**Background**

We build panel-processing lines for furniture plants. Between a stack of wood panels and the conveyor, two people still lift every board. We need a gantry loader with a suction gripper that takes panels off a stack and lays them on a conveyor, or the reverse. We build it to order, 60 a year.

**Goals**

- Carry panels up to 60 kg, 1,800 to 2,400 mm long and 700 to 1,200 mm wide, including raw chipboard that leaks air.
- Serve two stations 1,700 mm apart, centre to centre. The stack tables and conveyors fix the gripping heights at 300 to 1,500 mm above the floor. A full stack is 1,450 mm high.
- Move six panels a minute with lifts of 700 mm.
- Let the operator reset the gripper for another panel width without tools.
- Cost no more than 20,000 dollars in parts and labour.

**Constraints**

- Length along the line: 5.5 m at most. Height with everything raised: 4.6 m at most.
- Mass: 2,000 kg at most, on a concrete floor that takes anchors.
- Supply: 380 V three-phase, 12 kW installed, and 6 bar air. The drives and controls stand in the line's own cabinet, which connects by plugs.
- Electrical equipment to EN 60204-1.
- With the power off, the lifting axis must hold at least twice its hanging load.
- The machine works in fine wood dust, two shifts a day, inside the line's fence. The fence has a gate switch and a light curtain.

**Design reasoning**

**What a ten-second cycle asks**

Six panels a minute leave 10 s for two traverses and four lifts. At 1.4 m/s, with 0.3 s to reach speed, a traverse takes 1.7/1.4 + 0.3 = 1.5 s. At 0.7 m/s, with 0.12 s to reach speed, a lift takes 0.7/0.7 + 0.12 = 1.1 s. Together that is 7.5 s, which leaves 2.5 s to grip and release.

The ram, gripper, blower and panel weigh 2,570 N, or 262 kg. I estimate the carriage with its drives at 180 kg, so about 440 kg moves along the beam.

**One beam, with the load in front**

Two beams with the ram between them would balance the load. They would also need four columns clear of a 2.4 m panel, a second beam and a second set of machined seats. The cost aim rules that out. One beam on two columns carries the ram 445 mm in front of its centre and must resist twist.

The twist is about 1.6 kN·m. The beam is a closed box, 380 x 250 x 10 mm, with a torsion constant of 4 x 88,800² x 10 / 1,220 = 2.6 x 10⁸ mm⁴. At mid-span it turns 0.8 x 10⁶ x 2,200 / (80,000 x 2.6 x 10⁸) = 0.085 mrad, under 0.2 mm at the lowest cups. An open section of the same plate has a torsion constant several hundred times smaller.

The columns flare 390 mm forward and 210 mm back. The front anchors lie 590 mm ahead of the beam's centre, so the hanging load stays inside the feet. The columns stand 4,400 mm apart between centres and leave 4,050 mm clear.

**A one-piece ram under a 4.6 m ceiling**

A telescopic ram would save height but needs a second set of guides. A one-piece ram tops out at 3,980 mm against its lower buffer, and its cable chain at about 4,180 mm. The ceiling allows that.

The ram is a bent 5 mm channel closed by a 6 mm back, 170 x 150 mm, with windows cut in its front and one side to save mass. Two size 25 rails on its back run in four blocks. When the carriage brakes with the ram low, the moment on them is about 262 x 4.7 x 1.3 = 1.6 kN·m. With the blocks 320 mm apart, the lower pair takes 1.6 / 0.32 + 1.2 / 2 = 5.6 kN.

**Driving the beam axis**

Reaching 1.4 m/s in 0.3 s takes 440 x 4.7 = 2.1 kN. A 4.8 N·m servo (14.3 N·m peak) works through a 10:1 reducer of 92 % efficiency and a pinion of 45 mm pitch radius. It gives 4.8 x 10 x 0.92 / 0.045 = 981 N rated and 2,924 N peak. Four such ramps in a cycle average 2.1 x √0.12 = 0.73 kN, within the rating.

The rack lies under the upper rail with its teeth down, so dust falls out. Two size 30 rails, 338 mm apart, carry four blocks 550 mm apart. Their end wipers and the caps in the rails' screw holes are the only dust protection.

**Driving the lift without a counterweight**

A counterweight for the empty ram would add some 200 kg to the carriage. Then 640 x 4.7 = 3.0 kN exceeds the beam drive's peak. The lift motor carries the load instead: 9.5 N·m at 20:1 gives 3,884 N against 2,570 N hanging, and 11.7 kN peak. Its 18 N·m brake holds 18 x 20 / 0.045 = 8,000 N, 3.1 times the load.

Both axes use the same size of reducer and the same pinion, which saves cost. The lift pinion has a double-row 4208 bearing right behind its hub, so the ram hangs on the carriage. The teeth still lie 67 mm beyond the bearing, which leaves the reducer a side load of 2.6 x 67 / 111 = 1.6 kN at rest and 7.1 kN at peak thrust. Its maker's rating for that has yet to be checked.

**Holding boards that leak**

Ejectors would burn compressed air continuously on raw chipboard. A 2.2 kW side-channel blower tolerates leakage. On the floor it would need a 40 mm hose through both cable chains, and in the first one the cables already spread over 78 of the 80 mm of inner width. It therefore rides on the ram.

Twenty-four 120 mm cups stand in two rows. At 20 kPa, counting only a 100 mm circle, each holds 157 N. An 1,800 mm panel fully covers 16 cups: 2.5 kN against 60 x (9.8 + 5.8) = 0.94 kN in a hard lift. Flow checks close off the uncovered cups. Each row hangs on a profile held by two clamp levers, so the operator slides it by hand.

A probe tells that the cups have landed, and a vacuum switch, which reads one middle cup of each row, tells that they hold.

**Accurate seats on welded steel**

Sixty machines a year do not repay casting patterns. Columns, ram and brackets are laser-cut S235, bent where needed and welded. The beam is a box bought welded from four plates. Rails sit on welded flat bars that are ground after stress relief. On the beam, a welded datum strip gives the upper rail and the rack a common shoulder, since the shop has no mill of that length.

The carriage is a 20 mm plate with two webs. Each web has two dowels 220 mm apart: the lower sits in a reamed hole, the upper in an upright slot. Two round holes would not always meet dowels that scatter by ±0.07 mm. Friction carries the upright load: 4 x 25 kN x 0.15 = 15 kN a web, against 11.7 kN peak.

**Stopping before the ends**

From full speed the carriage needs 1.4 x 0.02 + 1.4 x 0.3 / 2 = 238 mm to stop, and at least 266 mm lie between each limit cam and its shock absorber. The cams are only 186 mm long, so the drive must latch the limit until its absolute encoder reads a place inside it. The ram needs 56 mm and has 60 mm, a thin margin that is to be tested.

Rubber buffers on the beam would take only a run at jogging speed. If the drive fails to brake, the carriage brings 440 x 1.4² / 2 = 431 J, the motor's rotor about 50 J and the drive's push 2,924 x 0.05 = 146 J. One absorber at each end takes these 627 J; it is rated for 680 J over 50 mm. That is only 8 % more, on an estimated mass, so the moving parts must be weighed and the absorber's size confirmed before release. At 85 % efficiency it presses on its stop with 627 / (0.05 x 0.85) = 14.8 kN. Four M12 screws, tightened to 30 kN each, hold 4 x 30 x 0.15 = 18 kN by friction. At some 25 m/s² a 60 kg panel pulls sideways with 1.5 kN and can slip off the cups, so the fence is needed here too. Whether it stops such a panel at 1.4 m/s is still to be asked of the buyer.

At the outermost stop position, with the absorber pressed in, a 1,200 mm panel would reach 1,440 + 600 = 2,040 mm from the middle, but the columns begin at 2,025 mm. For panels over 1,100 mm, stops and cams move 150 mm inward. That leaves 1,940 mm between the limits.

**Cables, air and earth**

Power and control plug in at the foot of a duct on the left column. Cables climb it, cross the beam's end and run through one chain to a tray above the carriage, then through a second chain to the ram. An earth wire runs through both chains to studs on beam, tray and ram.

**Assembly and service**

The beam is dowelled and bolted to the columns. Rails, rack, carriage, stops and ram follow, then the drives, whose tooth play is set by screws. Tray, chains, blower and gripper come next. The mast with the stack sensors, the cable duct and the air unit go on last. The ram stands on a prop until its brake has been tested. Before the lift drive comes off, the ram is let down onto its upper stop's buffer.

**Check against the brief**

- Panels of 60 kg in the sizes given: met by calculation; grip on raw chipboard to be tested.
- Gripping heights 300 to 1,500 mm: met, the limit switches trip at 275 and 1,525 mm. Only 50 mm remain to lift a panel clear of a full stack.
- Stations 1,700 mm apart: met, 1,940 mm with the stops moved in.
- Six panels a minute: 7.5 s of motion; gripping time to be tested.
- Width change without tools: met at the gripper. Moving the stops needs a spanner, so they stay inward where wide panels occur.
- Length: met, 4,930 mm over the duct's lip. Height: met, about 4,180 mm. Mass: met, 1,800 kg.
- Supply: met; the three motors take 6.7 kW of the 12 kW, and two sockets take the cabinet's plugs.
- EN 60204-1: to be tested.
- Holding without power: met, 3.1 times.
- Dust over two shifts: to be tested. The rails have no bellows, and the lift rails' screw holes still need caps.
- Cost: not costed; parts and labour have to be priced against the 20,000 dollars before release. One beam, shared drive parts and laser-cut weldments serve it.

Two more weak spots can hurt someone. There is no vacuum reservoir, so a panel drops some time after a power failure, and the fence is essential. Its gate can be opened by then, so spring-closed catches must swing under each lifted panel; their fit in the 50 mm over a full stack and beside the columns, their weight and their share of the 2.5 s have to be worked out. The ram's buffers do not catch a free fall. A second spring-closed brake must grip its rails and hold 2 x 2,570 = 5,140 N without the lift drive; its size, its place between the guide blocks, its air and the signal that trips it have to be worked out.

**Panel and ram can still fall**

Neither of these two changes is in the model that follows, and both hold up its release.

design.py (build123d, millimetres) builds the pieces and their assembly, and ends with product, the parts list, where each made piece names the folder of its shop programs. Its other words: bodies: what moves as one, the first standing still; joins: how the copies of a body hold; joints: a tree, each at 0 in the pose drawn; stops: copies that meet at the end of a range; loops: pins that close a linkage; couples: gears, screws, belts and cables; cables: drawn only; order: each copy with the way it comes from, and how far; show: about six seconds of the product at work; stands: false if it is held, hung or bolted down; mounted: what a wall, door or bench holds; yearly: how many are made in a year; spec: the ratings, loads, sizes and flows of such a product; drives: what moves each axis; tools: tool points with their payload; unit: two parts of one bought reducer or screw; tolerances: datums, sizes and fits that matter, by piece. Part 1 of 5:

FILE: design.py
import math
from functools import cache

from build123d import *


def grid(us, vs):
    return [(u, v) for u in us for v in vs]


def row(count, pitch, middle=0):
    return [middle + (i - (count - 1) / 2) * pitch for i in range(count)]


def ring(count, pcd, start=0):
    return [(pcd / 2 * math.cos(a), pcd / 2 * math.sin(a)) for a in (math.radians(start + 360 * i / count) for i in range(count))]


PITCH = {4: 0.7, 5: 0.8, 6: 1, 8: 1.25, 10: 1.5, 12: 1.75, 16: 2}
CLEAR = {4: 4.5, 5: 5.5, 6: 6.6, 8: 9, 10: 11, 12: 13.5, 16: 17.5}

# Columns
SPAN, COL_W, COL_D, COL_TOP = 4400, 350, 250, 2130
COL_T, COL_BEND = 10, 12
KNEE, FRONT_FLARE, REAR_FLARE = 790, 390, 210
GUSSET_W, GUSSET_H = 135, 190
DIAPHRAGM_Z = (850, 1400, 1930)
FOOT_W, FOOT_Y, FOOT_T = 420, (-640, 430), 15
ANCHOR_D, ANCHORS = 22, grid(row(2, 320), (-590, 385))  # for M20 floor anchors
LEVELLERS = grid(row(2, 190), (-590,))
FLANGE_L, FLANGE_W, FLANGE_SHIFT, COL_FLANGE_T, BEAM_FLANGE_T = 540, 350, 50, 15, 20
FLANGE_BOLTS = grid(row(5, 120), row(2, 300))
FLANGE_DOWELS = [(-180, -150), (180, 150)]
SIDE_HOLES = grid(row(2, 90), row(3, 780, 1090))
AIR_UNIT_AT, REGULATOR_AT = (10, 1300), (-90, 1035)
AIR_SCREWS, REGULATOR_SCREWS = grid(row(2, 36), (48,)), grid(row(2, 64), (30,))
SPARE_COLUMN_HOLES = grid((-20, 120), (1005,))

# Cable duct on the left column
DUCT_W, DUCT_D, DUCT_Z, DUCT_T, DUCT_R = 150, 90, (225, 1970), 1.5, 3
DUCT_LIP, COVER_RIM = 45, 22
COVER_SCREWS = grid((DUCT_D - 12,), row(3, 800, 1100))
AIR_HOLE, AIR_HOLE_D = (40, 1305), 20
SOCKET_Z, SOCKET_PLATE_T, SOCKETS = 275, 5, grid((DUCT_D / 2,), row(2, 70))
SOCKET_SCREWS, EARTH_AT, LUG_T, EARTH_WASHER_T = grid(row(2, 62), (0,)), (74, 0), 1, 0.6
ENTRY_Z, ENTRY_T, ENTRY_H, ENTRY_ROWS, ENTRY_SHIFT = 1925, 3, 18, (44, 60), 8  # the duct's lid and its cable entry
ENTRY_X = sum(ENTRY_ROWS) / 2
ENTRY_SCREWS = grid((ENTRY_X,), row(2, 124))

# What runs up the duct and along the beam: diameter, and place across the beam
LANES = {"air": (8, -35), "signal": (10, -25), "blower": (12, -13), "z power": (14, 1), "x power": (12, 15), "z encoder": (8, 26), "x encoder": (8, 35), "earth": (5, 43), "mast": (8, 54)}
ENTRY_HOLES = {name: (ENTRY_ROWS[k % 2], ENTRY_SHIFT - lane) for k, (name, (_, lane)) in enumerate(LANES.items())}

# Beam
BEAM_L, BEAM_H, BEAM_D = SPAN + COL_W, 380, 250
BEAM_T, BEAM_R = 10, 4
BEAM_Z = COL_TOP + COL_FLANGE_T + BEAM_FLANGE_T + BEAM_H / 2
BEAM_TOP, BEAM_FACE = BEAM_Z + BEAM_H / 2, -BEAM_D / 2
PAD_T, PAD_L, UPPER_PAD, LOWER_PAD = 15.5, 3610, (2442, 2542), (2168, 2208)
PAD_STOCK, DATUM_T, DATUM_PLUGS, PLUG_D = 16, 4, row(15, 250), 10
SEAT_Y = BEAM_FACE - PAD_T
X_RAIL_Z, X_RAIL_HOLES, X_RAIL_JOINT = (2188, 2526), 45, -1260
STOP_X, STOP_Z, STOP_BOLT_X, STOP_STEP = 1840, 2363, 1910, 150  # for panels over 1100 wide, stops and cams go one step further in
STOP_L, STOP_H, STOP_OUT, STOP_T, STOP_RIB_T, STOP_BASE_T, STOP_PITCH = 240, 116, 100, 15, 10, 15, 70
ABSORBER_D, ABSORBER_L, ABSORBER_OUT, ABSORBER_BODY, ABSORBER_NUT = 45, 30, 67, (-108, 12), (57, 9)  # M45 x 1.5, stroke 50
STRIP_L, STRIP_W, STRIP_T, STRIPS = 1000, 40, 20, [(-1530, 2245), (750, 2285)]
STRIP_SCREWS, STRIP_HEAD_HOLE, STRIP_LIP, STRIP_FLOOR = row(2, 560), 11, 2, 6
CAM_L, CAM_H, CAM_T, CAM_RAMP, CAM_NOSE, CAM_X = 186, 20, 14, 12, 6, (-1595, 832)
CAM_SCREWS, CAM_CB, CAM_FLOOR = row(2, 40), 10, 8
SPARE_BEAM_HOLE = (-930, 2285)
TIE_X = (-2290, -2090)
BEAM_EARTHS, CLIPS = grid((-2010, -1975), (70,)), grid(row(5, 950, -300), (2250,))

# Profile guides, sizes 25 and 30 to ISO 12090: rail width, height, hole pitch, end distance, screw, counterbore and its depth,
# then the flanged block's height, width, length, flange, hole pattern and thread
GUIDE = {30: dict(w=28, h=26, pitch=80, end=40, screw=8, cb=14, cb_h=12, top=42, wide=90, long=97, flange=16, holes=grid(row(2, 52), row(2, 72)), tap=10),
         25: dict(w=23, h=22, pitch=60, end=20, screw=6, cb=11, cb_h=9, top=36, wide=70, long=84, flange=14, holes=grid(row(2, 45), row(2, 57)), tap=8)}
GUIDE_PLAY, CAP_T, SEAM = 0.04, 3.5, 1
CAP_GRIP = 0.06  # plastic caps are sold 0.3 oversize or ribbed, and are drawn as they sit

# Racks and pinions
MODULE, TEETH, BACKLASH, RACK_W = 3, 30, 0.2, 30
TOOTH_PITCH, PINION_R = math.pi * MODULE, MODULE * TEETH / 2
RACK_HOLE_PITCH, RACK_HOLE_Y, RACK_CB_H, RACK_DOWEL_END, RACK_DOWEL_L = 125, 10, 9, 35, 40
X_RACK_TEETH, X_RACK_HOLES, X_RACK_BACK, STOCK_TEETH = 378, 28, 2478, 106
Z_RACK_TEETH, Z_RACK_HOLES, Z_RACK_BACK, Z_RACK_MID, Z_RACK_DOWELS = 160, 12, -430, 2119, row(2, 1250)
PINION_L, HUB_D, HUB_FILLET, SHAFT_D, SHAFT_PLAY, COLLAR_D = 70, 55, 1.2, 35, 0.02, 50
KEY_W, KEY_H, KEY_L, KEY_SUNK, KEYWAY_TOP = 10, 8, 56, 5, 20.8  # DIN 6885 for a 35 shaft
WASHER_D, WASHER_T, END_TAP = 45, 5, 24
BEARING_D, BEARING_BORE, BEARING_W, BEARING_PROUD = 80, 40, {"X": 18, "Z": 23}, 3  # 6208 and 4208
SHAFT_FILLET = 1
BEARING_FLOAT = 0.3  # each way, since the reducer locates the shaft

# Carriage; x counts from the middle of the ram
CARRIAGE_X, CAR_W, CAR_Z, CAR_T, CAR_R, CAR_SEAT = -80, 740, (2108, 2598), 20, 5, 1.5
X_TRAVEL = 2 * (STOP_X - ABSORBER_L) - CAR_W  # at an absorber, 86 of rail lie beyond the outer blocks, and 36 once it is pressed in, where the travel ends
CAR_BACK = SEAT_Y - GUIDE[30]["top"] + CAR_SEAT
CAR_FACE, CAR_MID = CAR_BACK - CAR_T, sum(CAR_Z) / 2
X_BLOCKS = grid(row(2, 550), X_RAIL_Z)
X_BLOCK_SCREWS = [(x + u, z + v) for x, z in X_BLOCKS for u, v in GUIDE[30]["holes"]]
CB10, CB10_H, CB8, CB8_H = 18, 11, 15, 9
CLAMP_HOLE_D, CLAMP_HOLES = 9, grid(row(2, 200), row(2, 160, CAR_MID))  # for the milling fixture
WEB_X, WEB_T, WEB_D, WEB_L, WEB_Z = 165, 20, 106, 440, 2328
WEB_BACK_SCREWS, WEB_DOWELS, WEB_TAP, DOWEL_IN = row(4, 110), row(2, 220), 20, 12
DOWEL_SLOT_L, DOWEL_SLOT_W, DOWEL_SLOT_PLACE = 10, 8.08, 0.03  # a web's lower dowel locates it, and the upper one keeps it upright in a slot of the plate
GUIDE_Z, GUIDE_L, GUIDE_H, GUIDE_T, GUIDE_SCREWS = (2153, 2473), 350, 90, 15, row(2, 50)
GUIDE_LAND, STRIKER_W, STRIKER_D, STRIKER_T, STRIKER_SCREWS, STRIKER_TAP = 4, 92, 56, 8, row(2, 76), 10
WEB_FRONT, GUIDE_FACE = CAR_FACE - WEB_D, CAR_FACE - WEB_D - GUIDE_T

# Size 90 right-angle reducer, about its output axis, and 130-frame servos
RED_X, RED_Z, RED_W, RED_HOLLOW, RED_OFFSET, RED_FLANGE = (-140, 95), (-105, 90), 124, 130, 90, 210
RED_PILOT, RED_PCD, RED_FEET, RED_TAP, RED_FLANGE_T = 110, 130, grid((-115, 70), row(2, 90)), 16, 14
RED_HOLES, RED_END_HOLES, RED_END_PITCH = ring(8, RED_PCD, 180)[1:], (RED_Z[0] + 14, RED_Z[1] - 25), 94
LAYSHAFT, CAP_D, OIL_ROOM = (-84, -18), 44, 80
MOTOR_W, MOTOR_PILOT, MOTOR_SHAFT, MOTOR_SCREWS, MOTOR_FLANGE_T = 130, 110, 22, ring(4, 145, 45), 12
MOTOR_L, ENCODER_H = {"X": 165, "Z": 260}, 32
RATIO, HELICAL_RATIO = {"X": 10, "Z": 20}, 3  # in all, and of the second stage

# X drive
X_DRIVE = (-255, X_RACK_BACK - RACK_W + MODULE - PINION_R)
X_PINION_Y, PINION_HOLE = SEAT_Y - 2.5, 104
DRIVE_W, DRIVE_Z, DRIVE_T, DRIVE_HOLE, SLOT_PLAY = 150, (-143, 143), 15, 72, 4
DRIVE_SCREWS = [(-50, -120), (50, -120), (-28, 120), (28, 120)]
HOUSING_L, HOUSING_D, HOUSING_BORE, HOUSING_FLANGE, HOUSING_FLANGE_T = 169, 112, 70, 160, 15
HOUSING_SCREWS, HOUSING_TAP, HOUSING_PILOT_H, X_FLANGE_HOLES = ring(4, 96, 45), 16, 4, RED_HOLES[::2]
X_REDUCER_Y = CAR_FACE - DRIVE_T - HOUSING_L - RED_W / 2
JACK_L, JACK_D, JACK_H, JACK_GAP, JACK_OUT, JACK_SCREWS = 90, 25, 20, 10, 9, row(2, 60)
JACK_Z = X_DRIVE[1] + DRIVE_Z[0] - JACK_GAP - JACK_H / 2

# Ram
RAM_W, RAM_D, RAM_Z, RAM_T, RAM_BACK_T, RAM_FOOT_T = 170, 150, (912, 3085), 5, 6, 15
Z_PAD_W, Z_PAD_T, Z_PAD_LUG, Z_RAIL_X, Z_RAIL_HOLES = 35, 12, 9, row(2, 110), 31
RAM_BACK = GUIDE_FACE - GUIDE[25]["top"] - Z_PAD_T
RAM_Y, RAM_FACE = RAM_BACK - RAM_D / 2, RAM_BACK - RAM_D
BAY_W, BAY_H, BAY_Z, DIAGONAL = 114, 470, row(4, 530, 2025), 56
SLOT_W, SLOT_L, SLOT_Y, SLOT_Z = 50, 220, -22, row(7, 290, 2030)
CABLE_HOLE_D, CABLE_HOLE_Z = 50, 975
RACK_PAD_T, RACK_PAD_Y, RACK_PAD_L, RACK_PAD_STOCK = 10, (-5, 20), 1510, 15  # y from the rack's back; the pinion's teeth pass 4 beyond the pad
CUP_Z, WORK_HEIGHT = 695, (300, 1500)
# Past a working height the panel probe answers after 18, the limit switch trips after 25, and the ram then stops in 56 from full speed
Z_LIMIT, Z_BRAKING = 25, 60
Z_TRIPS = [h - CUP_Z + s * Z_LIMIT for h, s in zip(WORK_HEIGHT, (-1, 1))]
Z_RANGE = [trip + s * Z_BRAKING for trip, s in zip(Z_TRIPS, (-1, 1))]
Z_SEAT = RAM_BACK + Z_PAD_T
Z_STOP_W, Z_STOP_D, Z_STOP_H, Z_STOP_SCREWS = 145, 70, 40, grid(Z_RAIL_X, (0,))
Z_BUFFER_D, Z_BUFFER_L, Z_BUFFER_STUD, Z_STOP_TAP = 50, 30, 20, 24
STRIKER_Y = GUIDE_FACE + GUIDE_T / 2
STRIKER_Z = [z + s * (GUIDE_H / 2 + STRIKER_T) for z, s in zip(GUIDE_Z, (-1, 1))]
Z_BUFFER_OUT = STRIKER_Y - Z_SEAT
Z_STOP_Z = [z - moved + s * (Z_BUFFER_L + Z_STOP_H / 2) for z, moved, s in zip(STRIKER_Z, Z_RANGE[::-1], (-1, 1))]
Z_RAIL_MID = sum(Z_STOP_Z) / 2
RAM_DUCT_W, RAM_DUCT_D, RAM_DUCT_Z, RAM_DUCT_T = 70, 110, (1130, 2172), 2
FOOT_SCREWS, FOOT_DOWELS, RAM_EARTH = grid(row(2, 110), row(2, 90)), grid(row(2, 120), (0,)), (-425, 2190)

# Z drive
Z_DRIVE = (Z_RACK_BACK + RACK_W - MODULE + PINION_R, 2324)
Z_PINION_X, Z_PLATE_X = RAM_W / 2 + RACK_PAD_T, WEB_X + WEB_T / 2
Z_PLATE_HALF, Z_PLATE_BACK, Z_PLATE_TOP, Z_PLATE_SCREWS = 82, 130, 198, grid((108,), row(4, 80, 56))  # about the pinion's axis
Z_NOSE_D, Z_NOSE_PLAY, Z_HOUSING_D, Z_HOUSING_T = 94, 0.03, 156, 35
CIRCLIP_T, CIRCLIP_GROOVE_D, CIRCLIP_GROOVE_W, Z_BEARING_IN = 2.5, 83.5, 2.65, 9  # DIN 472 for a bore of 80
CIRCLIP_GROOVE = (Z_BEARING_IN - BEARING_FLOAT - CIRCLIP_GROOVE_W, Z_BEARING_IN - BEARING_FLOAT)
Z_NOSE_L, Z_FLANGE_HOLES = Z_PLATE_X + DRIVE_T - Z_PINION_X - PINION_L + Z_BEARING_IN, RED_HOLES[:2] + RED_HOLES[-2:]
Z_REDUCER_X = Z_PLATE_X + DRIVE_T + Z_HOUSING_T + RED_W / 2
DRAW_D, DRAW_H, DRAW_GAP, DRAW_BAR_SCREWS = 20, 25, 4, row(2, 40)
DRAW_Y = Z_DRIVE[0] + RED_X[0] - DRAW_GAP - DRAW_D / 2
SHELF_W, SHELF_L, SHELF_T, SHELF_RIB_T, SHELF_RIB_H = 150, 312, 12, 8, 92
SHELF_TOP = Z_DRIVE[1] + RED_Z[0]
SHELF_BACK_X, SHELF_BACK_Z, SHELF_SCREWS = (-110, 80), (-109, 81), grid((-93, 45), (-89, 61))
GUARD_T, GUARD_GAP, GUARD_SCREWS, GUARD_TAP = 2, 3, row(2, 60), 12
SHAFT_SEAT = {"X": X_PINION_Y - X_REDUCER_Y - RED_HOLLOW / 2, "Z": Z_REDUCER_X - RED_HOLLOW / 2 - Z_PINION_X}

# Proximity switches, M12 x 1
TAB_T, SWITCH_HOLE, SWITCH_L, SWITCH_TAIL, SWITCH_GAP = 3, 12.5, 60, 8, 2  # two nuts set the gap to half the sensing range
X_SWITCH_X, X_TAB_SCREWS = -385, grid((-350,), row(2, 40, 2265))
Z_SWITCH_Y, Z_SWITCH_Z, Z_TAB_X = -377, row(2, 100, 2175), -135
Z_TAB_Z, Z_TAB_SCREWS = (2210, 2295), [2250, 2280]  # a key passes the switches
FLAG_W, FLAG_H, FLAG_T = 16, 90, 10  # a flag covers its switch until the buffer is squeezed flat
HOME_AT, HOME_SCREWS = (-420, 2090), grid((-270, -240), (2135,))
HOME_GAP = 1  # closer than the others, so that it also reads the rack's sunk screw heads

# Post and tray above the carriage
POST_X, POST_W, POST_T, POST_R = -300, 60, 3, 5
POST_FOOT, POST_FOOT_T, POST_SCREWS, POST_TAP = (-70, 100), 10, (-50, 85), 18
TRAY_X, TRAY_Y, TRAY_Z, TRAY_T = (-400, -245), (-510, -70), (2913, 2993), 3
ROOF_X, ROOF_Y, ROOF_T = (-400, -205), (-160, 60), 5
ROOF_EARTHS = grid((-378,), (30, -20))
VALVES_AT, VALVE_SCREWS = (-300, 2955), row(2, 140)
TERMINALS_AT, TERMINAL_SCREWS, BOX_W, BOX_L, BOX_H, BOX_T = (-284, -305), row(2, 116), 64, 150, 50, 3

# Clamps of the Z motor's cables on the post and the carriage plate, and clips of the home switch's lead under the plate
TWIN_H, TWIN_PITCH, POST_CLAMP_Z, CAR_CLAMP_X, CAR_CLAMP_Z = 18, 22, (2790, 2700), (-120, 120, 345), 2576
LEAD_CLIP_X, LEAD_CLIP_TAP = row(3, 200), 10

# Cable chains
LINK, LINK_H, LINK_W, CHEEK, CHAIN_R, PIN_D, PIN_HEAD = 80, 56, 100, 5, 120, 8, 24
LINK_SWING = (0, 40)  # degrees from straight; the lugs that stop a link there are left out
END_W, END_T, END_GAP, END_SCREWS = 110, 4, 4, grid((-40,), row(2, 50))
END_BASE = LINK_H / 2 + END_GAP + END_T
X_LINKS, X_CHAIN_START, X_CHAIN_END = 56, (-1776, BEAM_TOP + LINK_H / 2), (-230, TRAY_Z[1] - END_BASE)
Z_LINKS, Z_CHAIN_Y = 28, -448
Z_CHAIN_START, Z_CHAIN_END = (TRAY_X[0] + TRAY_T + END_BASE, 3010), (-RAM_W / 2 - END_BASE, 2294)
FOOT_LINK_SCREWS = grid((-80,), row(2, 80))

# Blower and its pipes, G1 1/4
BLOWER_Y, BLOWER_Z, BLOWER_FOOT, BLOWER_FOOT_T = -725, 1463, 168, 8
BLOWER_BARS, BLOWER_BAR_Y, BLOWER_SCREWS = (-10, 110), (-865, -525), row(2, 230)
BRACKET_X, BRACKET_L, BRACKET_T, BRACKET_RIB_X, BRACKET_SCREWS = (-40, 140), 220, 10, 67, (-40, -185)
INLET, INLET_X, OUTLET, OUTLET_X = (60, -123), -95, (-100, -18), 450
PIPE_THREAD, PIPE_PITCH, PIPE_BORE, PIPE_D, PIPE_IN = 42, 2.309, 32, 52, 16
TEE_L, TEE_DROP, VALVE_L, ELBOW_LEG, ELBOW_RISE = 110, 45, 140, 90, 55
FILTER_D, FILTER_Z, FILTER_PORT = 165, (15, 140), (110, 105)
TAIL_L, HOSE_D, HOSE_GRIP = 55, 40, 40

# Suction frame; x and y count from the middle of the ram
BAR_W, BAR_H, SLOT, LIP, SLOT_ROOM, SLOT_DEEP = 40, 60, 8.2, 4.3, 20, 12.2  # profile with slot 8
ADAPTER_W, ADAPTER_T = 260, 12
BAR_TOP = RAM_Z[0] - RAM_FOOT_T - ADAPTER_T
BAR_Z = BAR_TOP - BAR_H
LONG_X, LONG_L, INNER_X, INNER_L, CROSS_Y, CROSS_L = 405, 2200, 100, 1240, row(3, 570), 960
ADAPTER_SCREWS, SLOT_DOWELS = grid(row(2, 2 * INNER_X), row(2, 210)), grid((INNER_X,), row(2, 160))  # the dowels stand in an inner bar's slot
CUP_X, CUP_Y, CUP_D, CUP_H, CUP_PORT = 450, row(12, 190), 120, 28, 28
HOLDER_W, HOLDER_T, HOLDER_SCREWS, STEM_STROKE = 90, 6, row(2, 56), 25
PROBE_Y, PROBE_STROKE = -190, 25
MANIFOLD_L, MANIFOLD_W, MANIFOLD_FEET, MANIFOLD_FOOT_T, MANIFOLD_SCREWS = 1400, 44, 84, 5, row(2, 66)
G1, G1_CORE, G1_DEPTH, BUSH_L = 33.2, 30.5, 20, 25
PORTS, GAUGE_PORT = row(13, 42, 417), 3

# Sensor mast behind the right column
MAST_W, MAST_D, MAST_T, MAST_R, MAST_Y, MAST_TOP, VENT_D = 80, 60, 5, 8, 385, 1846, 6
MAST_PLATE_T, MAST_FOOT_SCREWS, MAST_ARM_SCREWS = 8, row(2, 120), row(2, 120)
MAST_RAIL_Z, MAST_RAIL_SCREWS, SLIDER_Z = 1240, row(9, 120), 1435
HEAD_Y, HEAD_SCREWS = -45, grid((0,), row(2, 170))
LEDGE_Z, LEDGE_L, GRID_Y, GRID_H, PHOTOCELL_Y, PHOTOCELL_H = 732, 125, 45, 368, 100, 167
MAST_SWITCH_Z, MAST_SWITCH_SCREWS, MAST_SWITCH_DIP = 1740, row(2, 70), 20


# ---------------------------------------------------------------- features
# Across an axis, points are (y, z) for "x", (x, z) for "y" and (x, y) for "z".

ORIGIN = ((0, 0),)
CUT = Mode.SUBTRACT


def spot(axis, h, u=0, v=0):
    return Vector({"x": (h, u, v), "y": (u, h, v), "z": (u, v, h)}[axis])


def across(axis, h):
    return Plane(spot(axis, h), x_dir=spot(axis, 0, 1, 0), z_dir=spot(axis, -1 if axis == "y" else 1))


def span(size, middle=0):
    return (middle - size / 2, middle + size / 2)


def block(xs, ys, zs, mode=Mode.ADD):
    with Locations(Vector(*(sum(s) / 2 for s in (xs, ys, zs)))):
        Box(*(abs(s[1] - s[0]) for s in (xs, ys, zs)), mode=mode)


def rod(axis, d, ends, at=ORIGIN, mode=Mode.ADD):
    with Locations(*[across(axis, sum(ends) / 2).location * Pos(u, v) for u, v in at]):
        Cylinder(d / 2, abs(ends[1] - ends[0]), mode=mode)


def bore(axis, d, ends, at=ORIGIN):
    rod(axis, d, ends, at, CUT)


def pull(sketch, axis, ends, mode=Mode.ADD):
    extrude(across(axis, ends[0]) * sketch, amount=abs(ends[1] - ends[0]), dir=spot(axis, ends[1] - ends[0]).normalized(), mode=mode)


def polygon(points, radius=0):
    with BuildSketch() as sketch:
        Polygon(*points, align=None)
        if radius:
            fillet(sketch.vertices(), radius)
    return sketch.sketch


def rectangle(us, vs, radius=0):
    return polygon([(us[0], vs[0]), (us[1], vs[0]), (us[1], vs[1]), (us[0], vs[1])], radius)


def slots(length, width, at, angle=0):
    with BuildSketch() as sketch:
        with Locations(*at):
            SlotOverall(length, width, rotation=angle)
    return sketch.sketch


def hexagon(flats, at=ORIGIN):
    with BuildSketch() as sketch:
        with Locations(*at):
            RegularPolygon(flats / 2, 6, major_radius=False)
    return sketch.sketch


def turn(axis, profile, at=ORIGIN, mode=Mode.ADD, radius=0):
    """Revolves a profile of (radius, height) about the axis; radius rounds its corners that lie off the axis."""
    with BuildSketch() as sketch:
        Polygon(*profile, align=None)
        if radius:
            fillet([v for v in sketch.vertices() if v.X > 0], radius)
    for u, v in at:
        side = Plane(spot(axis, 0, u, v), x_dir=spot(axis, 0, 1, 0), z_dir=spot(axis, 0, 1, 0).cross(spot(axis, 1)))
        revolve(side * sketch.sketch, Axis(spot(axis, 0, u, v), spot(axis, 1)), mode=mode)


def tap_drill(d):
    return round(d - PITCH[d] + 0.01, 1)


def blind_thread(axis, d, face, depth, at=ORIGIN):
    """A tapped hole from the face, depth along the axis; its core hole runs three pitches further and ends in the drill's point."""
    way, r = math.copysign(1, depth), tap_drill(d) / 2
    floor = face + depth + way * 3 * PITCH[d]
    turn(axis, [(0, face), (d / 2, face), (d / 2, face + depth), (r, face + depth), (r, floor), (0, floor + way * r * math.tan(math.radians(31)))], at, CUT)


def folded(path, thickness, radius):
    """The section of a bent sheet: path is one face, the metal lies to its left, radius is the inner one."""
    points = [Vector(p) for p in path]
    ways = [(b - a).normalized() for a, b in zip(points, points[1:])]
    lefts = [Vector(-w.Y, w.X) for w in ways]
    other = [p + (a + b) * (thickness / (1 + a.dot(b))) for p, a, b in zip(points, lefts[:1] + lefts, lefts + lefts[-1:])]
    with BuildSketch() as sketch:
        Polygon(*[(p.X, p.Y) for p in points + other[::-1]], align=None)
        for k in range(1, len(points) - 1):
            inner, outer = (other[k], points[k]) if ways[k - 1].cross(ways[k]).Z > 0 else (points[k], other[k])
            fillet(sketch.vertices().sort_by_distance(inner)[0], radius)
            fillet(sketch.vertices().sort_by_distance(outer)[0], radius + thickness)
    return sketch.sketch


def tube(width, height, wall, radius):
    with BuildSketch() as sketch:
        RectangleRounded(width, height, radius)
        if radius > wall:
            RectangleRounded(width - 2 * wall, height - 2 * wall, radius - wall, mode=CUT)
        else:
            Rectangle(width - 2 * wall, height - 2 * wall, mode=CUT)
    return sketch.sketch


def less(values, origin):
    return [v - origin for v in values]


def shifted(points, by):
    return [(u + by[0], v + by[1]) for u, v in points]


# ---------------------------------------------------------------- standard parts

HEAD = {4: (7, 3), 5: (8.5, 4), 6: (10, 5), 8: (13, 6), 10: (16, 8), 12: (18, 10)}  # ISO 4762: head and key
LOCK_NUT = {4: (7, 3.2, 5), 5: (8, 4.7, 6.2), 6: (10, 5.2, 7)}  # ISO 10511: flats, height of the steel, height in all
WASHER = {8: (8.4, 16, 1.6), 10: (10.5, 20, 2), 12: (13, 24, 2.5)}  # ISO 7089
FLATS, HEXAGON_HEAD = {8: 13, 12: 18, 16: 24}, {8: 5.3, 12: 7.5, 16: 10}


@cache
def make_cap_screw(d, length):
    head, key = HEAD[d]
    with BuildPart() as screw:
        turn("z", [(0, -length), (d / 2 - 0.5, -length), (d / 2, 0.5 - length), (d / 2, 0), (head / 2, 0), (head / 2, 0.9 * d), (head / 2 - 0.1 * d, d), (0, d)])
        pull(hexagon(key), "z", (0.45 * d, d), CUT)
    return screw.part


@cache
def make_countersunk_screw(d, length):
    with BuildPart() as screw:
        turn("z", [(0, -length), (d / 2, -length), (d / 2, -0.62 * d), (1.12 * d, 0), (0, 0)])
        pull(hexagon(4), "z", (-2.5, 0), CUT)
    return screw.part


@cache
def make_hexagon_bolt(d, length):
    with BuildPart() as bolt:
        pull(hexagon(FLATS[d]), "z", (0, HEXAGON_HEAD[d]))
        rod("z", d, (-length, 0))
    return bolt.part


@cache
def make_tapping_screw():
    with BuildPart() as screw:
        turn("z", [(0, -9.5), (0.4, -9.5), (2.1, -6.1), (2.1, 0), (4, 0), (4, 2), (2.6, 3.5), (0, 3.5)])
    return screw.part


@cache
def make_nut(d, height):
    with BuildPart() as nut:
        pull(hexagon(FLATS[d]), "z", (0, height))
        bore("z", d, (0, height))
    return nut.part


@cache
def make_lock_nut(d):
    flats, steel, height = LOCK_NUT[d]
    with BuildPart() as nut:
        pull(hexagon(flats), "z", (0, steel))
        turn("z", [(0, steel), (0.47 * flats, steel), (0.4 * flats, height), (0, height)])
        bore("z", d, (0, height))
    return nut.part


@cache
def make_washer(d):
    hole, outside, thickness = WASHER[d]
    with BuildPart() as washer:
        rod("z", outside, (0, thickness))
        bore("z", hole, (0, thickness))
    return washer.part


@cache
def make_dowel(d, length):
    with BuildPart() as dowel:
        turn("z", [(0, 0), (0.4 * d, 0), (d / 2, 0.1 * d), (d / 2, length - 0.1 * d), (0.4 * d, length), (0, length)])
    return dowel.part


@cache
def make_key():
    with BuildPart() as key:
        pull(slots(KEY_L, KEY_W, ORIGIN, 90), "x", (0, KEY_H))
    return key.part


# ---------------------------------------------------------------- columns
# About the column's middle on the floor. inward is +1 on the left column and -1 on the right; out is -1 in front and +1 behind.

FLARE = {-1: FRONT_FLARE, 1: REAR_FLARE}


def column_face(out):
    """The inner face of a front or rear plate as (y, z): toe, knee, top."""
    y = out * (COL_D / 2 - COL_T)
    return [(y + out * FLARE[out], FOOT_T), (y, KNEE), (y, COL_TOP)]


def column_plate(inward, out):
    edge = inward * COL_W / 2
    pull(folded(column_face(out)[::-out], COL_T, COL_BEND), "x", span(COL_W))
    pull(polygon([(edge, COL_TOP - GUSSET_H), (edge + inward * GUSSET_W, COL_TOP - 10), (edge + inward * GUSSET_W, COL_TOP), (edge, COL_TOP)]),
         "y", (out * (COL_D / 2 - COL_T), out * COL_D / 2))


@cache
def make_left_front_plate():
    with BuildPart() as plate:
        column_plate(1, -1)
        bore("y", 6, span(COL_D), shifted(AIR_SCREWS, AIR_UNIT_AT) + shifted(REGULATOR_SCREWS, REGULATOR_AT))
    return plate.part


@cache
def make_left_rear_plate():
    with BuildPart() as plate:
        column_plate(1, 1)
    return plate.part


@cache
def make_right_front_plate():
    with BuildPart() as plate:
        column_plate(-1, -1)
        bore("y", 8, span(COL_D), SPARE_COLUMN_HOLES)
    return plate.part


@cache
def make_right_rear_plate():
    with BuildPart() as plate:
        column_plate(-1, 1)
        bore("y", 8, span(COL_D), grid(MAST_ARM_SCREWS, (MAST_TOP - MAST_D / 2,)))
    return plate.part


@cache
def make_side_plate():
    with BuildPart() as plate:
        with BuildSketch(Plane.YZ) as outline:
            Polygon(*column_face(1), *column_face(-1)[::-1], align=None)
            fillet(outline.vertices().filter_by(lambda v: abs(v.Y - KNEE) < 1), COL_BEND + COL_T)
        extrude(amount=COL_T / 2, both=True)
        bore("x", 6, span(COL_T), SIDE_HOLES)
    return plate.part


@cache
def make_diaphragm():
    with BuildPart() as plate:
        with BuildSketch() as outline:
            Rectangle(COL_W - 2 * COL_T, COL_D - 2 * COL_T)
            chamfer(outline.vertices(), 15)
            SlotOverall(200, 110, mode=CUT)
        extrude(amount=COL_T)
    return plate.part


@cache
def make_foot_plate():
    with BuildPart() as plate:
        pull(rectangle(span(FOOT_W), FOOT_Y, 5), "z", (0, FOOT_T))
        bore("z", ANCHOR_D, (0, FOOT_T), ANCHORS)
        bore("z", 16, (0, FOOT_T), LEVELLERS)
        bore("z", 10, (0, FOOT_T), grid(MAST_FOOT_SCREWS, (MAST_Y,)))  # levelling screws, or the mast's foot
    return plate.part


def flange(thickness, bolt_hole):
    pull(rectangle(span(FLANGE_L), span(FLANGE_W), 5), "z", (0, thickness))
    bore("z", bolt_hole, (0, thickness), FLANGE_BOLTS)
    bore("z", 10, (0, thickness), FLANGE_DOWELS)


@cache
def make_column_flange():
    with BuildPart() as plate:
        flange(COL_FLANGE_T, CLEAR[16])
        bore("z", 100, (0, COL_FLANGE_T))  # vent
    return plate.part


@cache
def make_beam_flange():
    with BuildPart() as plate:
        flange(BEAM_FLANGE_T, 16)
    return plate.part


# ---------------------------------------------------------------- cable duct
# x points away from the column's face.

@cache
def make_duct():
    depth, half = DUCT_D - 3 * DUCT_T, DUCT_W / 2 - DUCT_T
    with BuildPart() as duct:
        pull(folded([(depth, half), (0, half), (0, -half), (depth, -half)], DUCT_T, DUCT_R), "z", DUCT_Z)
        bore("x", CLEAR[6], (0, DUCT_T), SIDE_HOLES)
        bore("y", 3.2, span(DUCT_W), COVER_SCREWS)
        bore("y", AIR_HOLE_D, (0, DUCT_W), [AIR_HOLE])
    return duct.part


@cache
def make_duct_cover():
    half, rim, top = DUCT_W / 2, DUCT_D - COVER_RIM, DUCT_Z[1]
    with BuildPart() as cover:
        pull(folded([(rim, -half), (DUCT_D, -half), (DUCT_D, half), (rim, half)], DUCT_T, DUCT_R), "z", (DUCT_Z[0], top - 10))
        pull(folded([(DUCT_D, top - 10), (DUCT_D, top), (DUCT_D + DUCT_LIP, top + DUCT_LIP)], DUCT_T, DUCT_R), "y", span(DUCT_W - 4 * DUCT_R))
        bore("y", CLEAR[4], span(DUCT_W), COVER_SCREWS)
    return cover.part


@cache
def make_socket_plate():
    with BuildPart() as plate:
        pull(rectangle((DUCT_T, DUCT_D - 3 * DUCT_T), span(DUCT_W - 4 * DUCT_T), DUCT_R), "z", (0, SOCKET_PLATE_T))
        for x, y in SOCKETS:
            pull(rectangle(span(48, x), span(44, y), 3), "z", (0, SOCKET_PLATE_T), CUT)
            bore("z", 4, (0, SOCKET_PLATE_T), shifted(SOCKET_SCREWS, (x, y)))
        bore("z", 5, (0, SOCKET_PLATE_T), [EARTH_AT])
    return plate.part


@cache
def make_entry_plate():  # closes the duct's top
    with BuildPart() as plate:
        pull(rectangle((DUCT_T, DUCT_D - DUCT_T - 0.5), span(DUCT_W - 4 * DUCT_T), DUCT_R), "z", (0, ENTRY_T))
        pull(rectangle(span(38, ENTRY_X), span(108), 4), "z", (0, ENTRY_T), CUT)
        bore("z", 5, (0, ENTRY_T), ENTRY_SCREWS)
    return plate.part


@cache
def make_cable_entry():  # its inserts seal and grip each cable, and are drawn as one with the frame
    with BuildPart() as frame:
        pull(rectangle(span(54, ENTRY_X), span(138), 5), "z", (0, ENTRY_H))
        for name, at in ENTRY_HOLES.items():
            bore("z", LANES[name][0], (0, ENTRY_H), [at])
        bore("z", CLEAR[5], (0, ENTRY_H), ENTRY_SCREWS)
    return frame.part


def panel_socket(key, pin_d, pins):
    """For one of the cabinet's cables; a cut corner on the key's side takes only its own plug."""
    pull(rectangle(span(72), span(54), 4), "z", (-4, 0))
    pull(rectangle(span(50), span(46), 4), "z", (-30, -4))
    pull(rectangle(span(46), span(42), 3), "z", (0, 18))
    pull(polygon([(key * x, y) for x, y in ((-21, -19), (21, -19), (21, 19), (-13, 19), (-21, 11))][::key]), "z", (-30, -14), CUT)
    rod("z", pin_d, (-26, -14), pins)
    bore("z", CLEAR[4], (-4, 0), SOCKET_SCREWS)


@cache
def make_power_socket():
    with BuildPart() as part:
        panel_socket(1, 3, grid(row(4, 9), row(3, 10)))
    return part.part


@cache
def make_control_socket():
    with BuildPart() as part:
        panel_socket(-1, 1.6, grid(row(7, 5), row(6, 4.5)))
    return part.part


@cache
def make_earth_lug():
    with BuildPart() as lug:
        rod("z", 11, (0, LUG_T))
        block((-16, 0), span(6), (0, LUG_T))
        rod("x", 6, (-22, -10), [(0, 3)])
        bore("z", 5.3, (0, LUG_T))
    return lug.part


@cache
def make_earth_washer():
    with BuildPart() as washer:
        with BuildSketch():
            Circle(5)
            Circle(5.3 / 2, mode=CUT)
            with PolarLocations(5, 8):
                Rectangle(2, 1.2, mode=CUT)
        extrude(amount=EARTH_WASHER_T)
    return washer.part


@cache
def make_grommet():
    r = AIR_HOLE_D / 2
    with BuildPart() as grommet:
        turn("z", [(4.5, -2), (r + 2, -2), (r + 2, 0), (r, 0), (r, DUCT_T), (r + 0.8, DUCT_T), (r + 0.8, DUCT_T + 1), (r - 1, DUCT_T + 3), (4.5, DUCT_T + 3)])
    return grommet.part


# ---------------------------------------------------------------- air preparation
# About the ports' axis, on the column's face.

AIR_OUT, BOWLS, BOWL_Z, BOWL_THREAD, BOWL_IN = 38, row(2, 70), -24, 44, 8
AIR_GAUGE, AIR_HEAD, REGULATOR_HEAD, GAUGE_IN = (-23, 0), 54, 44, 6
AIR_THREAD, AIR_PITCH, AIR_IN = 13.157, 1.337, 8  # G1/4
GAUGE_THREAD, GAUGE_PITCH = 9.728, 0.907  # G1/8
AIR_UNIT_PORT, REGULATOR_PORT, AIR_FITTING_L = 72, 27, 18


def port_ends(face):
    return [(side * face, side * (face - AIR_IN - 2)) for side in (-1, 1)]


def air_passage(face):
    bore("x", 6, span(2 * face), [(-AIR_OUT, 0)])
    for ends in port_ends(face):
        bore("x", AIR_THREAD, ends, [(-AIR_OUT, 0)])


def gauge_port(head):
    return (-AIR_OUT - head / 2, -AIR_OUT - head / 2 + GAUGE_IN + 2)


def regulator_head(x, width):
    pull(rectangle(span(width, x), span(width, -AIR_OUT), 8), "z", (BOWL_Z, 20))
    turn("z", [(0, 20), (19, 20), (19, 34), (15, 36), (14, 64), (0, 64)], [(x, -AIR_OUT)])


@cache
def make_air_unit():
    with BuildPart() as unit:
        regulator_head(BOWLS[0], AIR_HEAD)
        pull(rectangle(span(AIR_HEAD, BOWLS[1]), span(AIR_HEAD, -AIR_OUT), 8), "z", (BOWL_Z, 20))
        turn("z", [(0, 20), (11, 20), (9, 38), (0, 40)], [(BOWLS[1], -AIR_OUT)])
        rod("x", 34, span(20), [(-AIR_OUT, 0)])
        pull(hexagon(22, [(-AIR_OUT, 0)]), "x", span(2 * AIR_UNIT_PORT))
        block(span(16), (-AIR_OUT, 0), span(30))
        pull(rectangle(span(54), (-15, 58), 3), "y", (-3, 0))
        bore("y", CLEAR[6], (-3, 0), AIR_SCREWS)
        bore("y", 14, (-2 * AIR_OUT, -3), AIR_SCREWS)
        bore("z", BOWL_THREAD, (BOWL_Z, BOWL_Z + BOWL_IN + 2), grid(BOWLS, (-AIR_OUT,)))
        bore("y", GAUGE_THREAD, gauge_port(AIR_HEAD), [AIR_GAUGE])
        air_passage(AIR_UNIT_PORT)
    return unit.part


@cache
def make_air_bowl():
    with BuildPart() as bowl:
        turn("z", [(0, -96), (5, -96), (5, -88), (20, -86), (23, -78), (23, -12), (25, -12), (25, 0), (BOWL_THREAD / 2, 0), (BOWL_THREAD / 2, BOWL_IN),
                   (19, BOWL_IN), (19, -10), (21, -14), (21, -76), (0, -82)])
        for z in (-30, -60):
            pull(slots(22, 7, grid(row(2, 18), (z,)), 90), "y", (-26, -22), CUT)
    return bowl.part


@cache
def make_regulator():
    with BuildPart() as regulator:
        regulator_head(0, REGULATOR_HEAD)
        pull(hexagon(18, [(-AIR_OUT, 0)]), "x", span(2 * REGULATOR_PORT))
        block(span(30), (-AIR_OUT, 0), span(24))
        pull(rectangle(span(80), (-12, 40), 3), "y", (-3, 0))
        bore("y", CLEAR[6], (-3, 0), REGULATOR_SCREWS)
        bore("y", GAUGE_THREAD, gauge_port(REGULATOR_HEAD))
        air_passage(REGULATOR_PORT)
    return regulator.part


@cache
def make_air_fitting():
    with BuildPart() as fitting:
        rod("z", AIR_THREAD, (-AIR_IN, 0))
        pull(hexagon(17), "z", (0, 10))
        rod("z", 14, (10, AIR_FITTING_L))
        bore("z", 6, (-AIR_IN, AIR_FITTING_L))
        bore("z", 8.2, (4, AIR_FITTING_L))
    return fitting.part


@cache
def make_gauge():
    with BuildPart() as gauge:
        turn("z", [(0, -GAUGE_IN), (GAUGE_THREAD / 2, -GAUGE_IN), (GAUGE_THREAD / 2, 0), (8, 0), (8, 6), (21, 6), (21, 24), (19, 24), (19, 22), (0, 22)])
        pull(polygon([(-2, -3), (12, 10), (-3, -2)]), "z", (22, 23))
    return gauge.part


# ---------------------------------------------------------------- beam
# About the beam's middle.

STOP_HOLES = grid([s * (STOP_BOLT_X - k * STOP_STEP) for s in (-1, 1) for k in range(-1, 4)], row(2, STOP_PITCH, STOP_Z))
STRIP_HOLES = [(x + u, z) for x, z in STRIPS for u in STRIP_SCREWS]
CHAIN_FOOT_HOLES = shifted(FOOT_LINK_SCREWS, (X_CHAIN_START[0], 0))
TIE_SCREWS, CLIP_REACH, CLIP_T = grid((0,), row(2, 110)), 14, 1.5
TIE_HOLES = [(x, y) for x in TIE_X for _, y in TIE_SCREWS]
X_RAIL_SCREWS = row(X_RAIL_HOLES, GUIDE[30]["pitch"])
X_RACK_ENDS = [(min(teeth, X_RACK_TEETH) - X_RACK_TEETH / 2) * TOOTH_PITCH for teeth in range(0, X_RACK_TEETH + STOCK_TEETH, STOCK_TEETH)]
X_RACK_SCREW_X = [round(x) for end in X_RACK_ENDS[:-1] for x in row(8, RACK_HOLE_PITCH, end + STOCK_TEETH * TOOTH_PITCH / 2)][:X_RACK_HOLES]
X_RACK_DOWEL_X = [round(x) for a, b in zip(X_RACK_ENDS, X_RACK_ENDS[1:]) for x in (a + RACK_DOWEL_END, b - RACK_DOWEL_END)]
X_RACK_SCREWS, X_RACK_DOWELS = (grid(xs, (X_RACK_BACK - RACK_HOLE_Y,)) for xs in (X_RACK_SCREW_X, X_RACK_DOWEL_X))
DATUM_Z = (X_RACK_BACK, X_RAIL_Z[1] - GUIDE[30]["w"] / 2)


@cache
def make_beam():  # a box that is bought welded from four plates, taken as one section
    front, top = (BEAM_FACE, BEAM_FACE + BEAM_T), (BEAM_H / 2 - BEAM_T, BEAM_H / 2)
    with BuildPart() as beam:
        pull(tube(BEAM_D, BEAM_H, BEAM_T, BEAM_R), "x", span(BEAM_L - 2 * COL_T))
        bore("y", 12, front, shifted(STOP_HOLES, (0, -BEAM_Z)))
        bore("y", 8, front, shifted(grid(X_RAIL_SCREWS, X_RAIL_Z) + X_RACK_SCREWS + X_RACK_DOWELS, (0, -BEAM_Z)))
        bore("y", 6, front, shifted(STRIP_HOLES + [SPARE_BEAM_HOLE], (0, -BEAM_Z)))
        bore("z", 6, top, CHAIN_FOOT_HOLES + TIE_HOLES)
        bore("z", 5, top, BEAM_EARTHS)
        bore("y", 5, (BEAM_D / 2 - BEAM_T, BEAM_D / 2), shifted(CLIPS, (0, CLIP_REACH - BEAM_Z)))
    return beam.part


@cache
def make_beam_end():
    with BuildPart() as plate:
        pull(rectangle(span(BEAM_D), span(BEAM_H), BEAM_R), "x", span(COL_T))
    return plate.part


@cache
def make_beam_rib():
    with BuildPart() as rib:
        with BuildSketch(Plane.YZ) as outline:
            Rectangle(BEAM_D - 2 * BEAM_T, BEAM_H - 2 * BEAM_T)
            chamfer(outline.vertices(), 15)
            SlotOverall(220, 110, rotation=90, mode=CUT)
        extrude(amount=COL_T / 2, both=True)
    return rib.part


# The welded beam is stress-relieved and straightened; its seats and the datum strip's edges are then ground in one holding, and tapped through pad and wall.
# The upper rail and the rack are pushed against the strip; the lower rail is tightened screw by screw as the carriage is run along it.

@cache
def make_upper_pad():
    middle = sum(UPPER_PAD) / 2
    with BuildPart() as pad:
        block(span(PAD_L), (-PAD_T, 0), less(UPPER_PAD, middle))
        block(span(PAD_L), (-PAD_STOCK, 0), less(DATUM_Z, middle))
        bore("y", 8, (-PAD_T, 0), shifted(grid(X_RAIL_SCREWS, X_RAIL_Z[1:]) + X_RACK_SCREWS + X_RACK_DOWELS, (0, -middle)))
    return pad.part


@cache
def make_lower_pad():
    with BuildPart() as pad:
        block(span(PAD_L), (-PAD_T, 0), span(LOWER_PAD[1] - LOWER_PAD[0]))
        bore("y", 8, (-PAD_T, 0), grid(X_RAIL_SCREWS, (0,)))
    return pad.part


@cache
def make_datum_strip():  # plug-welded to the upper pad, since no mill here is long enough to cut the shoulder from it
    with BuildPart() as strip:
        block(span(PAD_L), (-DATUM_T, 0), span(DATUM_Z[1] - DATUM_Z[0]))
        bore("y", PLUG_D, (-DATUM_T, 0), grid(DATUM_PLUGS, (0,)))
    return strip.part


# An end stop, about the middle of the edge where its face meets the beam; +x points to the beam's end.
# The cams stop the carriage before it; if they fail, its absorber takes a run at full speed with the drive still pushing.

STOP_BOLTS = grid([STOP_BOLT_X - STOP_X + k * STOP_STEP for k in (0, 1)], row(2, STOP_PITCH))
STOP_ABSORBER = [(-ABSORBER_OUT, 0)]


@cache
def make_stop_base():
    with BuildPart() as plate:
        pull(rectangle((0, STOP_L), span(STOP_H)), "y", (-STOP_BASE_T, 0))
        bore("y", CLEAR[12], (-STOP_BASE_T, 0), STOP_BOLTS)
    return plate.part


@cache
def make_stop_face():
    with BuildPart() as plate:
        pull(rectangle((-STOP_OUT, -STOP_BASE_T), span(STOP_H)), "x", (0, STOP_T))
        bore("x", ABSORBER_D + 1, (0, STOP_T), STOP_ABSORBER)  # a nut on each side clamps the absorber
    return plate.part


@cache
def make_stop_rib():
    with BuildPart() as rib:
        pull(polygon([(STOP_T, -STOP_BASE_T), (STOP_L, -STOP_BASE_T), (STOP_L, -STOP_BASE_T - STOP_RIB_T), (STOP_T + STOP_RIB_T, -STOP_OUT), (STOP_T, -STOP_OUT)]),
             "z", span(STOP_RIB_T))
    return rib.part


@cache
def make_x_absorber():  # drawn pressed in, as at the travel's end; at rest its rod stands 50 further out
    r, (back, front) = ABSORBER_D / 2, ABSORBER_BODY
    with BuildPart() as absorber:
        turn("z", [(0, back), (r, back), (r, front), (6, front), (6, ABSORBER_L - 12), (15, ABSORBER_L - 12), (15, ABSORBER_L - 1), (14, ABSORBER_L), (0, ABSORBER_L)])
    return absorber.part


@cache
def make_absorber_nut():
    d, height = ABSORBER_NUT
    with BuildPart() as nut:
        rod("z", d, (0, height))
        bore("z", ABSORBER_D, (0, height))
        bore("z", 6, (0, height), ring(4, d))  # notches for a hook spanner
    return nut.part


@cache
def make_cam_strip():
    with BuildPart() as strip:
        pull(rectangle((-STRIP_T, 0), span(STRIP_W), 2), "x", span(STRIP_L))
        block(span(STRIP_L), (-STRIP_T, STRIP_LIP - STRIP_T), span(SLOT), CUT)
        block(span(STRIP_L), (STRIP_LIP - STRIP_T, -STRIP_FLOOR), span(SLOT_ROOM * 0.75), CUT)
        for side in (-1, 1):
            block(span(STRIP_L), (3 - STRIP_T, -3), (side * 10.5, side * 17), CUT)
        bore("y", CLEAR[6], (-STRIP_FLOOR, 0), grid(STRIP_SCREWS, (0,)))
        bore("y", STRIP_HEAD_HOLE, (-STRIP_T, STRIP_LIP - STRIP_T), grid(STRIP_SCREWS, (0,)))
    return strip.part


@cache
def make_strip_cap():
    with BuildPart() as cap:
        pull(rectangle((-STRIP_T, 0), span(STRIP_W), 2), "x", (0, 3))
        for side in (-1, 1):
            block((-8, 0), span(STRIP_T - 6 + CAP_GRIP, -STRIP_T / 2), (side * 10.5, side * 17))
    return cap.part


@cache
def make_cam():
    half = CAM_L / 2
    with BuildPart() as cam:
        pull(polygon([(-half, 0), (-half, -CAM_NOSE), (CAM_RAMP - half, -CAM_T), (half - CAM_RAMP, -CAM_T), (half, -CAM_NOSE), (half, 0)]), "z", span(CAM_H))
        bore("y", CLEAR[5], (-CAM_T, 0), grid(CAM_SCREWS, (0,)))
        bore("y", CAM_CB, (-CAM_T, -CAM_FLOOR), grid(CAM_SCREWS, (0,)))
    return cam.part


@cache
def make_cam_nut():
    with BuildPart() as nut:
        block(span(60), (2, 7), span(14))
        bore("y", 5, (2, 7), grid(CAM_SCREWS, (0,)))
    return nut.part

@cache
def make_cable_saddle():  # a notch of its own size grips each cable
    with BuildPart() as saddle:
        pull(polygon([(-62, 0), (62, 0), (62, 3), (49, 3), (49, 19), (-49, 19), (-49, 3), (-62, 3)]), "x", span(16))
        for d, lane in (LANES[name] for name in LANES if name != "mast"):
            pull(slots(2 * d + 1, d, [(lane, 0)], 90), "x", span(16), CUT)
        bore("z", CLEAR[6], (0, 3), TIE_SCREWS)
    return saddle.part


@cache
def make_cable_clip():  # round the mast's cable on the beam's back, and the home switch's lead
    with BuildPart() as clip:
        rod("x", 8 + 2 * CLIP_T, span(12), [(4 + CLIP_T, 0)])
        block(span(12), (0, CLIP_T), (0, CLIP_REACH + 6))
        bore("x", 8, span(12), [(4 + CLIP_T, 0)])
        bore("y", CLEAR[5], (0, CLIP_T), [(0, CLIP_REACH)])
    return clip.part


@cache
def make_twin_clamp():  # the cables run along x; its two halves are drawn as one
    with BuildPart() as clamp:
        pull(rectangle(span(2 * TWIN_PITCH), (0, TWIN_H), 2), "x", span(16))
        for name, y in zip(("z power", "z encoder"), row(2, TWIN_PITCH)):
            bore("x", LANES[name][0], span(16), [(y, TWIN_H / 2)])
        bore("z", CLEAR[5], (0, TWIN_H))
    return clamp.part


# ---------------------------------------------------------------- guides and racks
# Along x, on z = 0.

def rail_section(size, play=0):
    half, high = GUIDE[size]["w"] / 2 + play, GUIDE[size]["h"]
    side = [(half, 0), (half, 0.3 * high), (half - 3, 0.3 * high + 3), (half - 3, 0.55 * high), (half, 0.55 * high + 3 - play), (half, high - 2 + play), (half - 2, high + play)]
    return polygon(side + [(-y, z) for y, z in side[::-1]])


def rail(size, holes):
    guide = GUIDE[size]
    at = grid(row(holes, guide["pitch"]), (0,))
    pull(rail_section(size), "x", span((holes - 1) * guide["pitch"] + 2 * guide["end"]))
    bore("z", guide["screw"] + 1, (0, guide["h"]), at)
    bore("z", guide["cb"], (guide["h"] - guide["cb_h"], guide["h"]), at)


def guide_block(size):
    guide = GUIDE[size]
    top, steel, body, end = guide["top"], guide["long"] - 26, guide["w"] + 2 * 15, guide["long"] / 2
    block(span(steel), span(body), (6, top))
    block(span(steel), span(guide["wide"]), (top - guide["flange"], top))
    pull(rectangle(span(body - 2), (6, top - 2), 3), "x", span(guide["long"]))  # ball returns with double wipers
    turn("x", [(0, end), (4, end), (4, end + 4), (2.5, end + 6), (3.3, end + 9), (2, end + 12), (0, end + 12)], [(0, top - 7)])  # grease nipple
    pull(rail_section(size, GUIDE_PLAY), "x", span(guide["long"]), CUT)
    bore("z", guide["tap"], (6, top), guide["holes"])


@cache
def make_x_rail():  # two matched lengths that butt, drawn as one with their seam
    with BuildPart() as part:
        rail(30, X_RAIL_HOLES)
        block(span(SEAM, X_RAIL_JOINT), span(GUIDE[30]["w"]), span(2 * SEAM, GUIDE[30]["h"]), CUT)
    return part.part


@cache
def make_z_rail():
    with BuildPart() as part:
        rail(25, Z_RAIL_HOLES)
    return part.part


@cache
def make_x_block():
    with BuildPart() as part:
        guide_block(30)
    return part.part


@cache
def make_z_block():
    with BuildPart() as part:
        guide_block(25)
    return part.part


@cache
def make_rail_cap():
    with BuildPart() as cap:
        rod("z", GUIDE[30]["cb"] + CAP_GRIP, (-CAP_T, 0))
    return cap.part


def rack(teeth, screws, dowels):
    """Teeth toward +y, back at y = 0; both ends lie in the middle of a gap, so that lengths butt."""
    slope, root, half = math.tan(math.radians(20)), RACK_W - 2.25 * MODULE, teeth * TOOTH_PITCH / 2
    tip, foot = (TOOTH_PITCH / 4 - BACKLASH / 4 + k * MODULE * slope for k in (-1, 1.25))
    crest = [p for x in row(teeth, TOOTH_PITCH) for p in ((x - foot, root), (x - tip, RACK_W), (x + tip, RACK_W), (x + foot, root))]
    at = grid(screws, (RACK_HOLE_Y,))
    pull(polygon([(half, 0), (half, root), *crest[::-1], (-half, root), (-half, 0)]), "z", (0, RACK_W))
    bore("z", CLEAR[8], (0, RACK_W), at)
    bore("z", 14, (RACK_W - RACK_CB_H, RACK_W), at)
    bore("z", 8, (0, RACK_W), grid(dowels, (RACK_HOLE_Y,)))


@cache
def make_x_rack():  # four lengths that butt, each with two dowels, drawn as one with their seams
    with BuildPart() as part:
        rack(X_RACK_TEETH, [-x for x in X_RACK_SCREW_X], [-x for x in X_RACK_DOWEL_X])
        for x in X_RACK_ENDS[1:-1]:
            block(span(SEAM, -x), (0, RACK_W), span(2 * SEAM, RACK_W), CUT)
    return part.part


@cache
def make_z_rack():
    with BuildPart() as part:
        rack(Z_RACK_TEETH, Z_RACK_SCREWS, Z_RACK_DOWELS)
    return part.part


# ---------------------------------------------------------------- sensor mast
# About the post's middle on the floor.

MAST_Z = (FOOT_T + MAST_PLATE_T, MAST_TOP)
MAST_GLANDS, MAST_GLAND, MAST_GLAND_Z = row(3, 24), 6, 37
ARM_Y = (COL_D / 2 + MAST_PLATE_T - MAST_Y, -MAST_D / 2)


@cache
def make_mast_post():
    with BuildPart() as post:
        pull(tube(MAST_W, MAST_D, MAST_T, MAST_R), "z", MAST_Z)
        bore("y", 5, (-MAST_D, 0), grid((0,), [MAST_RAIL_Z + z for z in MAST_RAIL_SCREWS]))
        bore("y", 5, (0, MAST_D), grid((0,), [MAST_SWITCH_Z + z for z in MAST_SWITCH_SCREWS]))
    return post.part


@cache
def make_mast_arm():
    with BuildPart() as arm:
        pull(tube(MAST_W, MAST_D, MAST_T, MAST_R), "y", span(ARM_Y[1] - ARM_Y[0]))
        bore("z", VENT_D, (-MAST_D, 0))  # vent
    return arm.part


@cache
def make_mast_foot():
    with BuildPart() as plate:
        pull(rectangle(span(160), span(76), 5), "z", (0, MAST_PLATE_T))
        bore("z", CLEAR[10], (0, MAST_PLATE_T), grid(MAST_FOOT_SCREWS, (0,)))
        bore("z", 20, (0, MAST_PLATE_T))
    return plate.part


@cache
def make_mast_arm_plate():
    with BuildPart() as plate:
        pull(rectangle(span(150), span(76), 5), "y", (0, MAST_PLATE_T))
        bore("y", CLEAR[8], (0, MAST_PLATE_T), grid(MAST_ARM_SCREWS, (0,)))
    return plate.part


@cache
def make_mast_top():
    with BuildPart() as plate:
        pull(rectangle(span(100), span(200, HEAD_Y), 5), "z", (0, MAST_PLATE_T))
        bore("z", 5, (0, MAST_PLATE_T), shifted(HEAD_SCREWS, (0, HEAD_Y)))
    return plate.part


@cache
def make_mast_ledge():
    with BuildPart() as plate:
        pull(rectangle(span(MAST_W - 2 * MAST_R), (0, LEDGE_L)), "z", (0, MAST_PLATE_T))
        bore("z", CLEAR[8], (0, MAST_PLATE_T), grid((0,), (GRID_Y, PHOTOCELL_Y)))
    return plate.part


@cache
def make_mast_box():
    with BuildPart() as box:
        pull(rectangle(span(96), span(190), 6), "z", (0, 5))
        pull(rectangle(span(90), span(146), 8), "z", (5, 78))
        pull(rectangle(span(96), span(152), 10), "z", (78, 96))
        pull(rectangle(span(82), span(138), 5), "z", (9, 90), CUT)
        rod("y", 15, (72, 73 + MAST_GLAND), grid(MAST_GLANDS, (MAST_GLAND_Z,)))  # glands
        rod("y", 15, (-72, -73 - MAST_GLAND), [(0, MAST_GLAND_Z)])
        rod("x", 15, (44, 45 + MAST_GLAND), [(0, MAST_GLAND_Z)])
        bore("z", CLEAR[5], (0, 5), HEAD_SCREWS)
    return box.part


@cache
def make_mast_rail():
    at = grid((0,), MAST_RAIL_SCREWS)
    with BuildPart() as part:
        pull(polygon([(-10, 0), (-10, -5), (-7, -8), (-10, -12), (-10, -17), (10, -17), (10, -12), (7, -8), (10, -5), (10, 0)]), "z", span(MAST_RAIL_SCREWS[-1] * 2 + 100))
        bore("y", CLEAR[5], (-17, 0), at)
        bore("y", 9.5, (-17, -8), at)
    return part.part
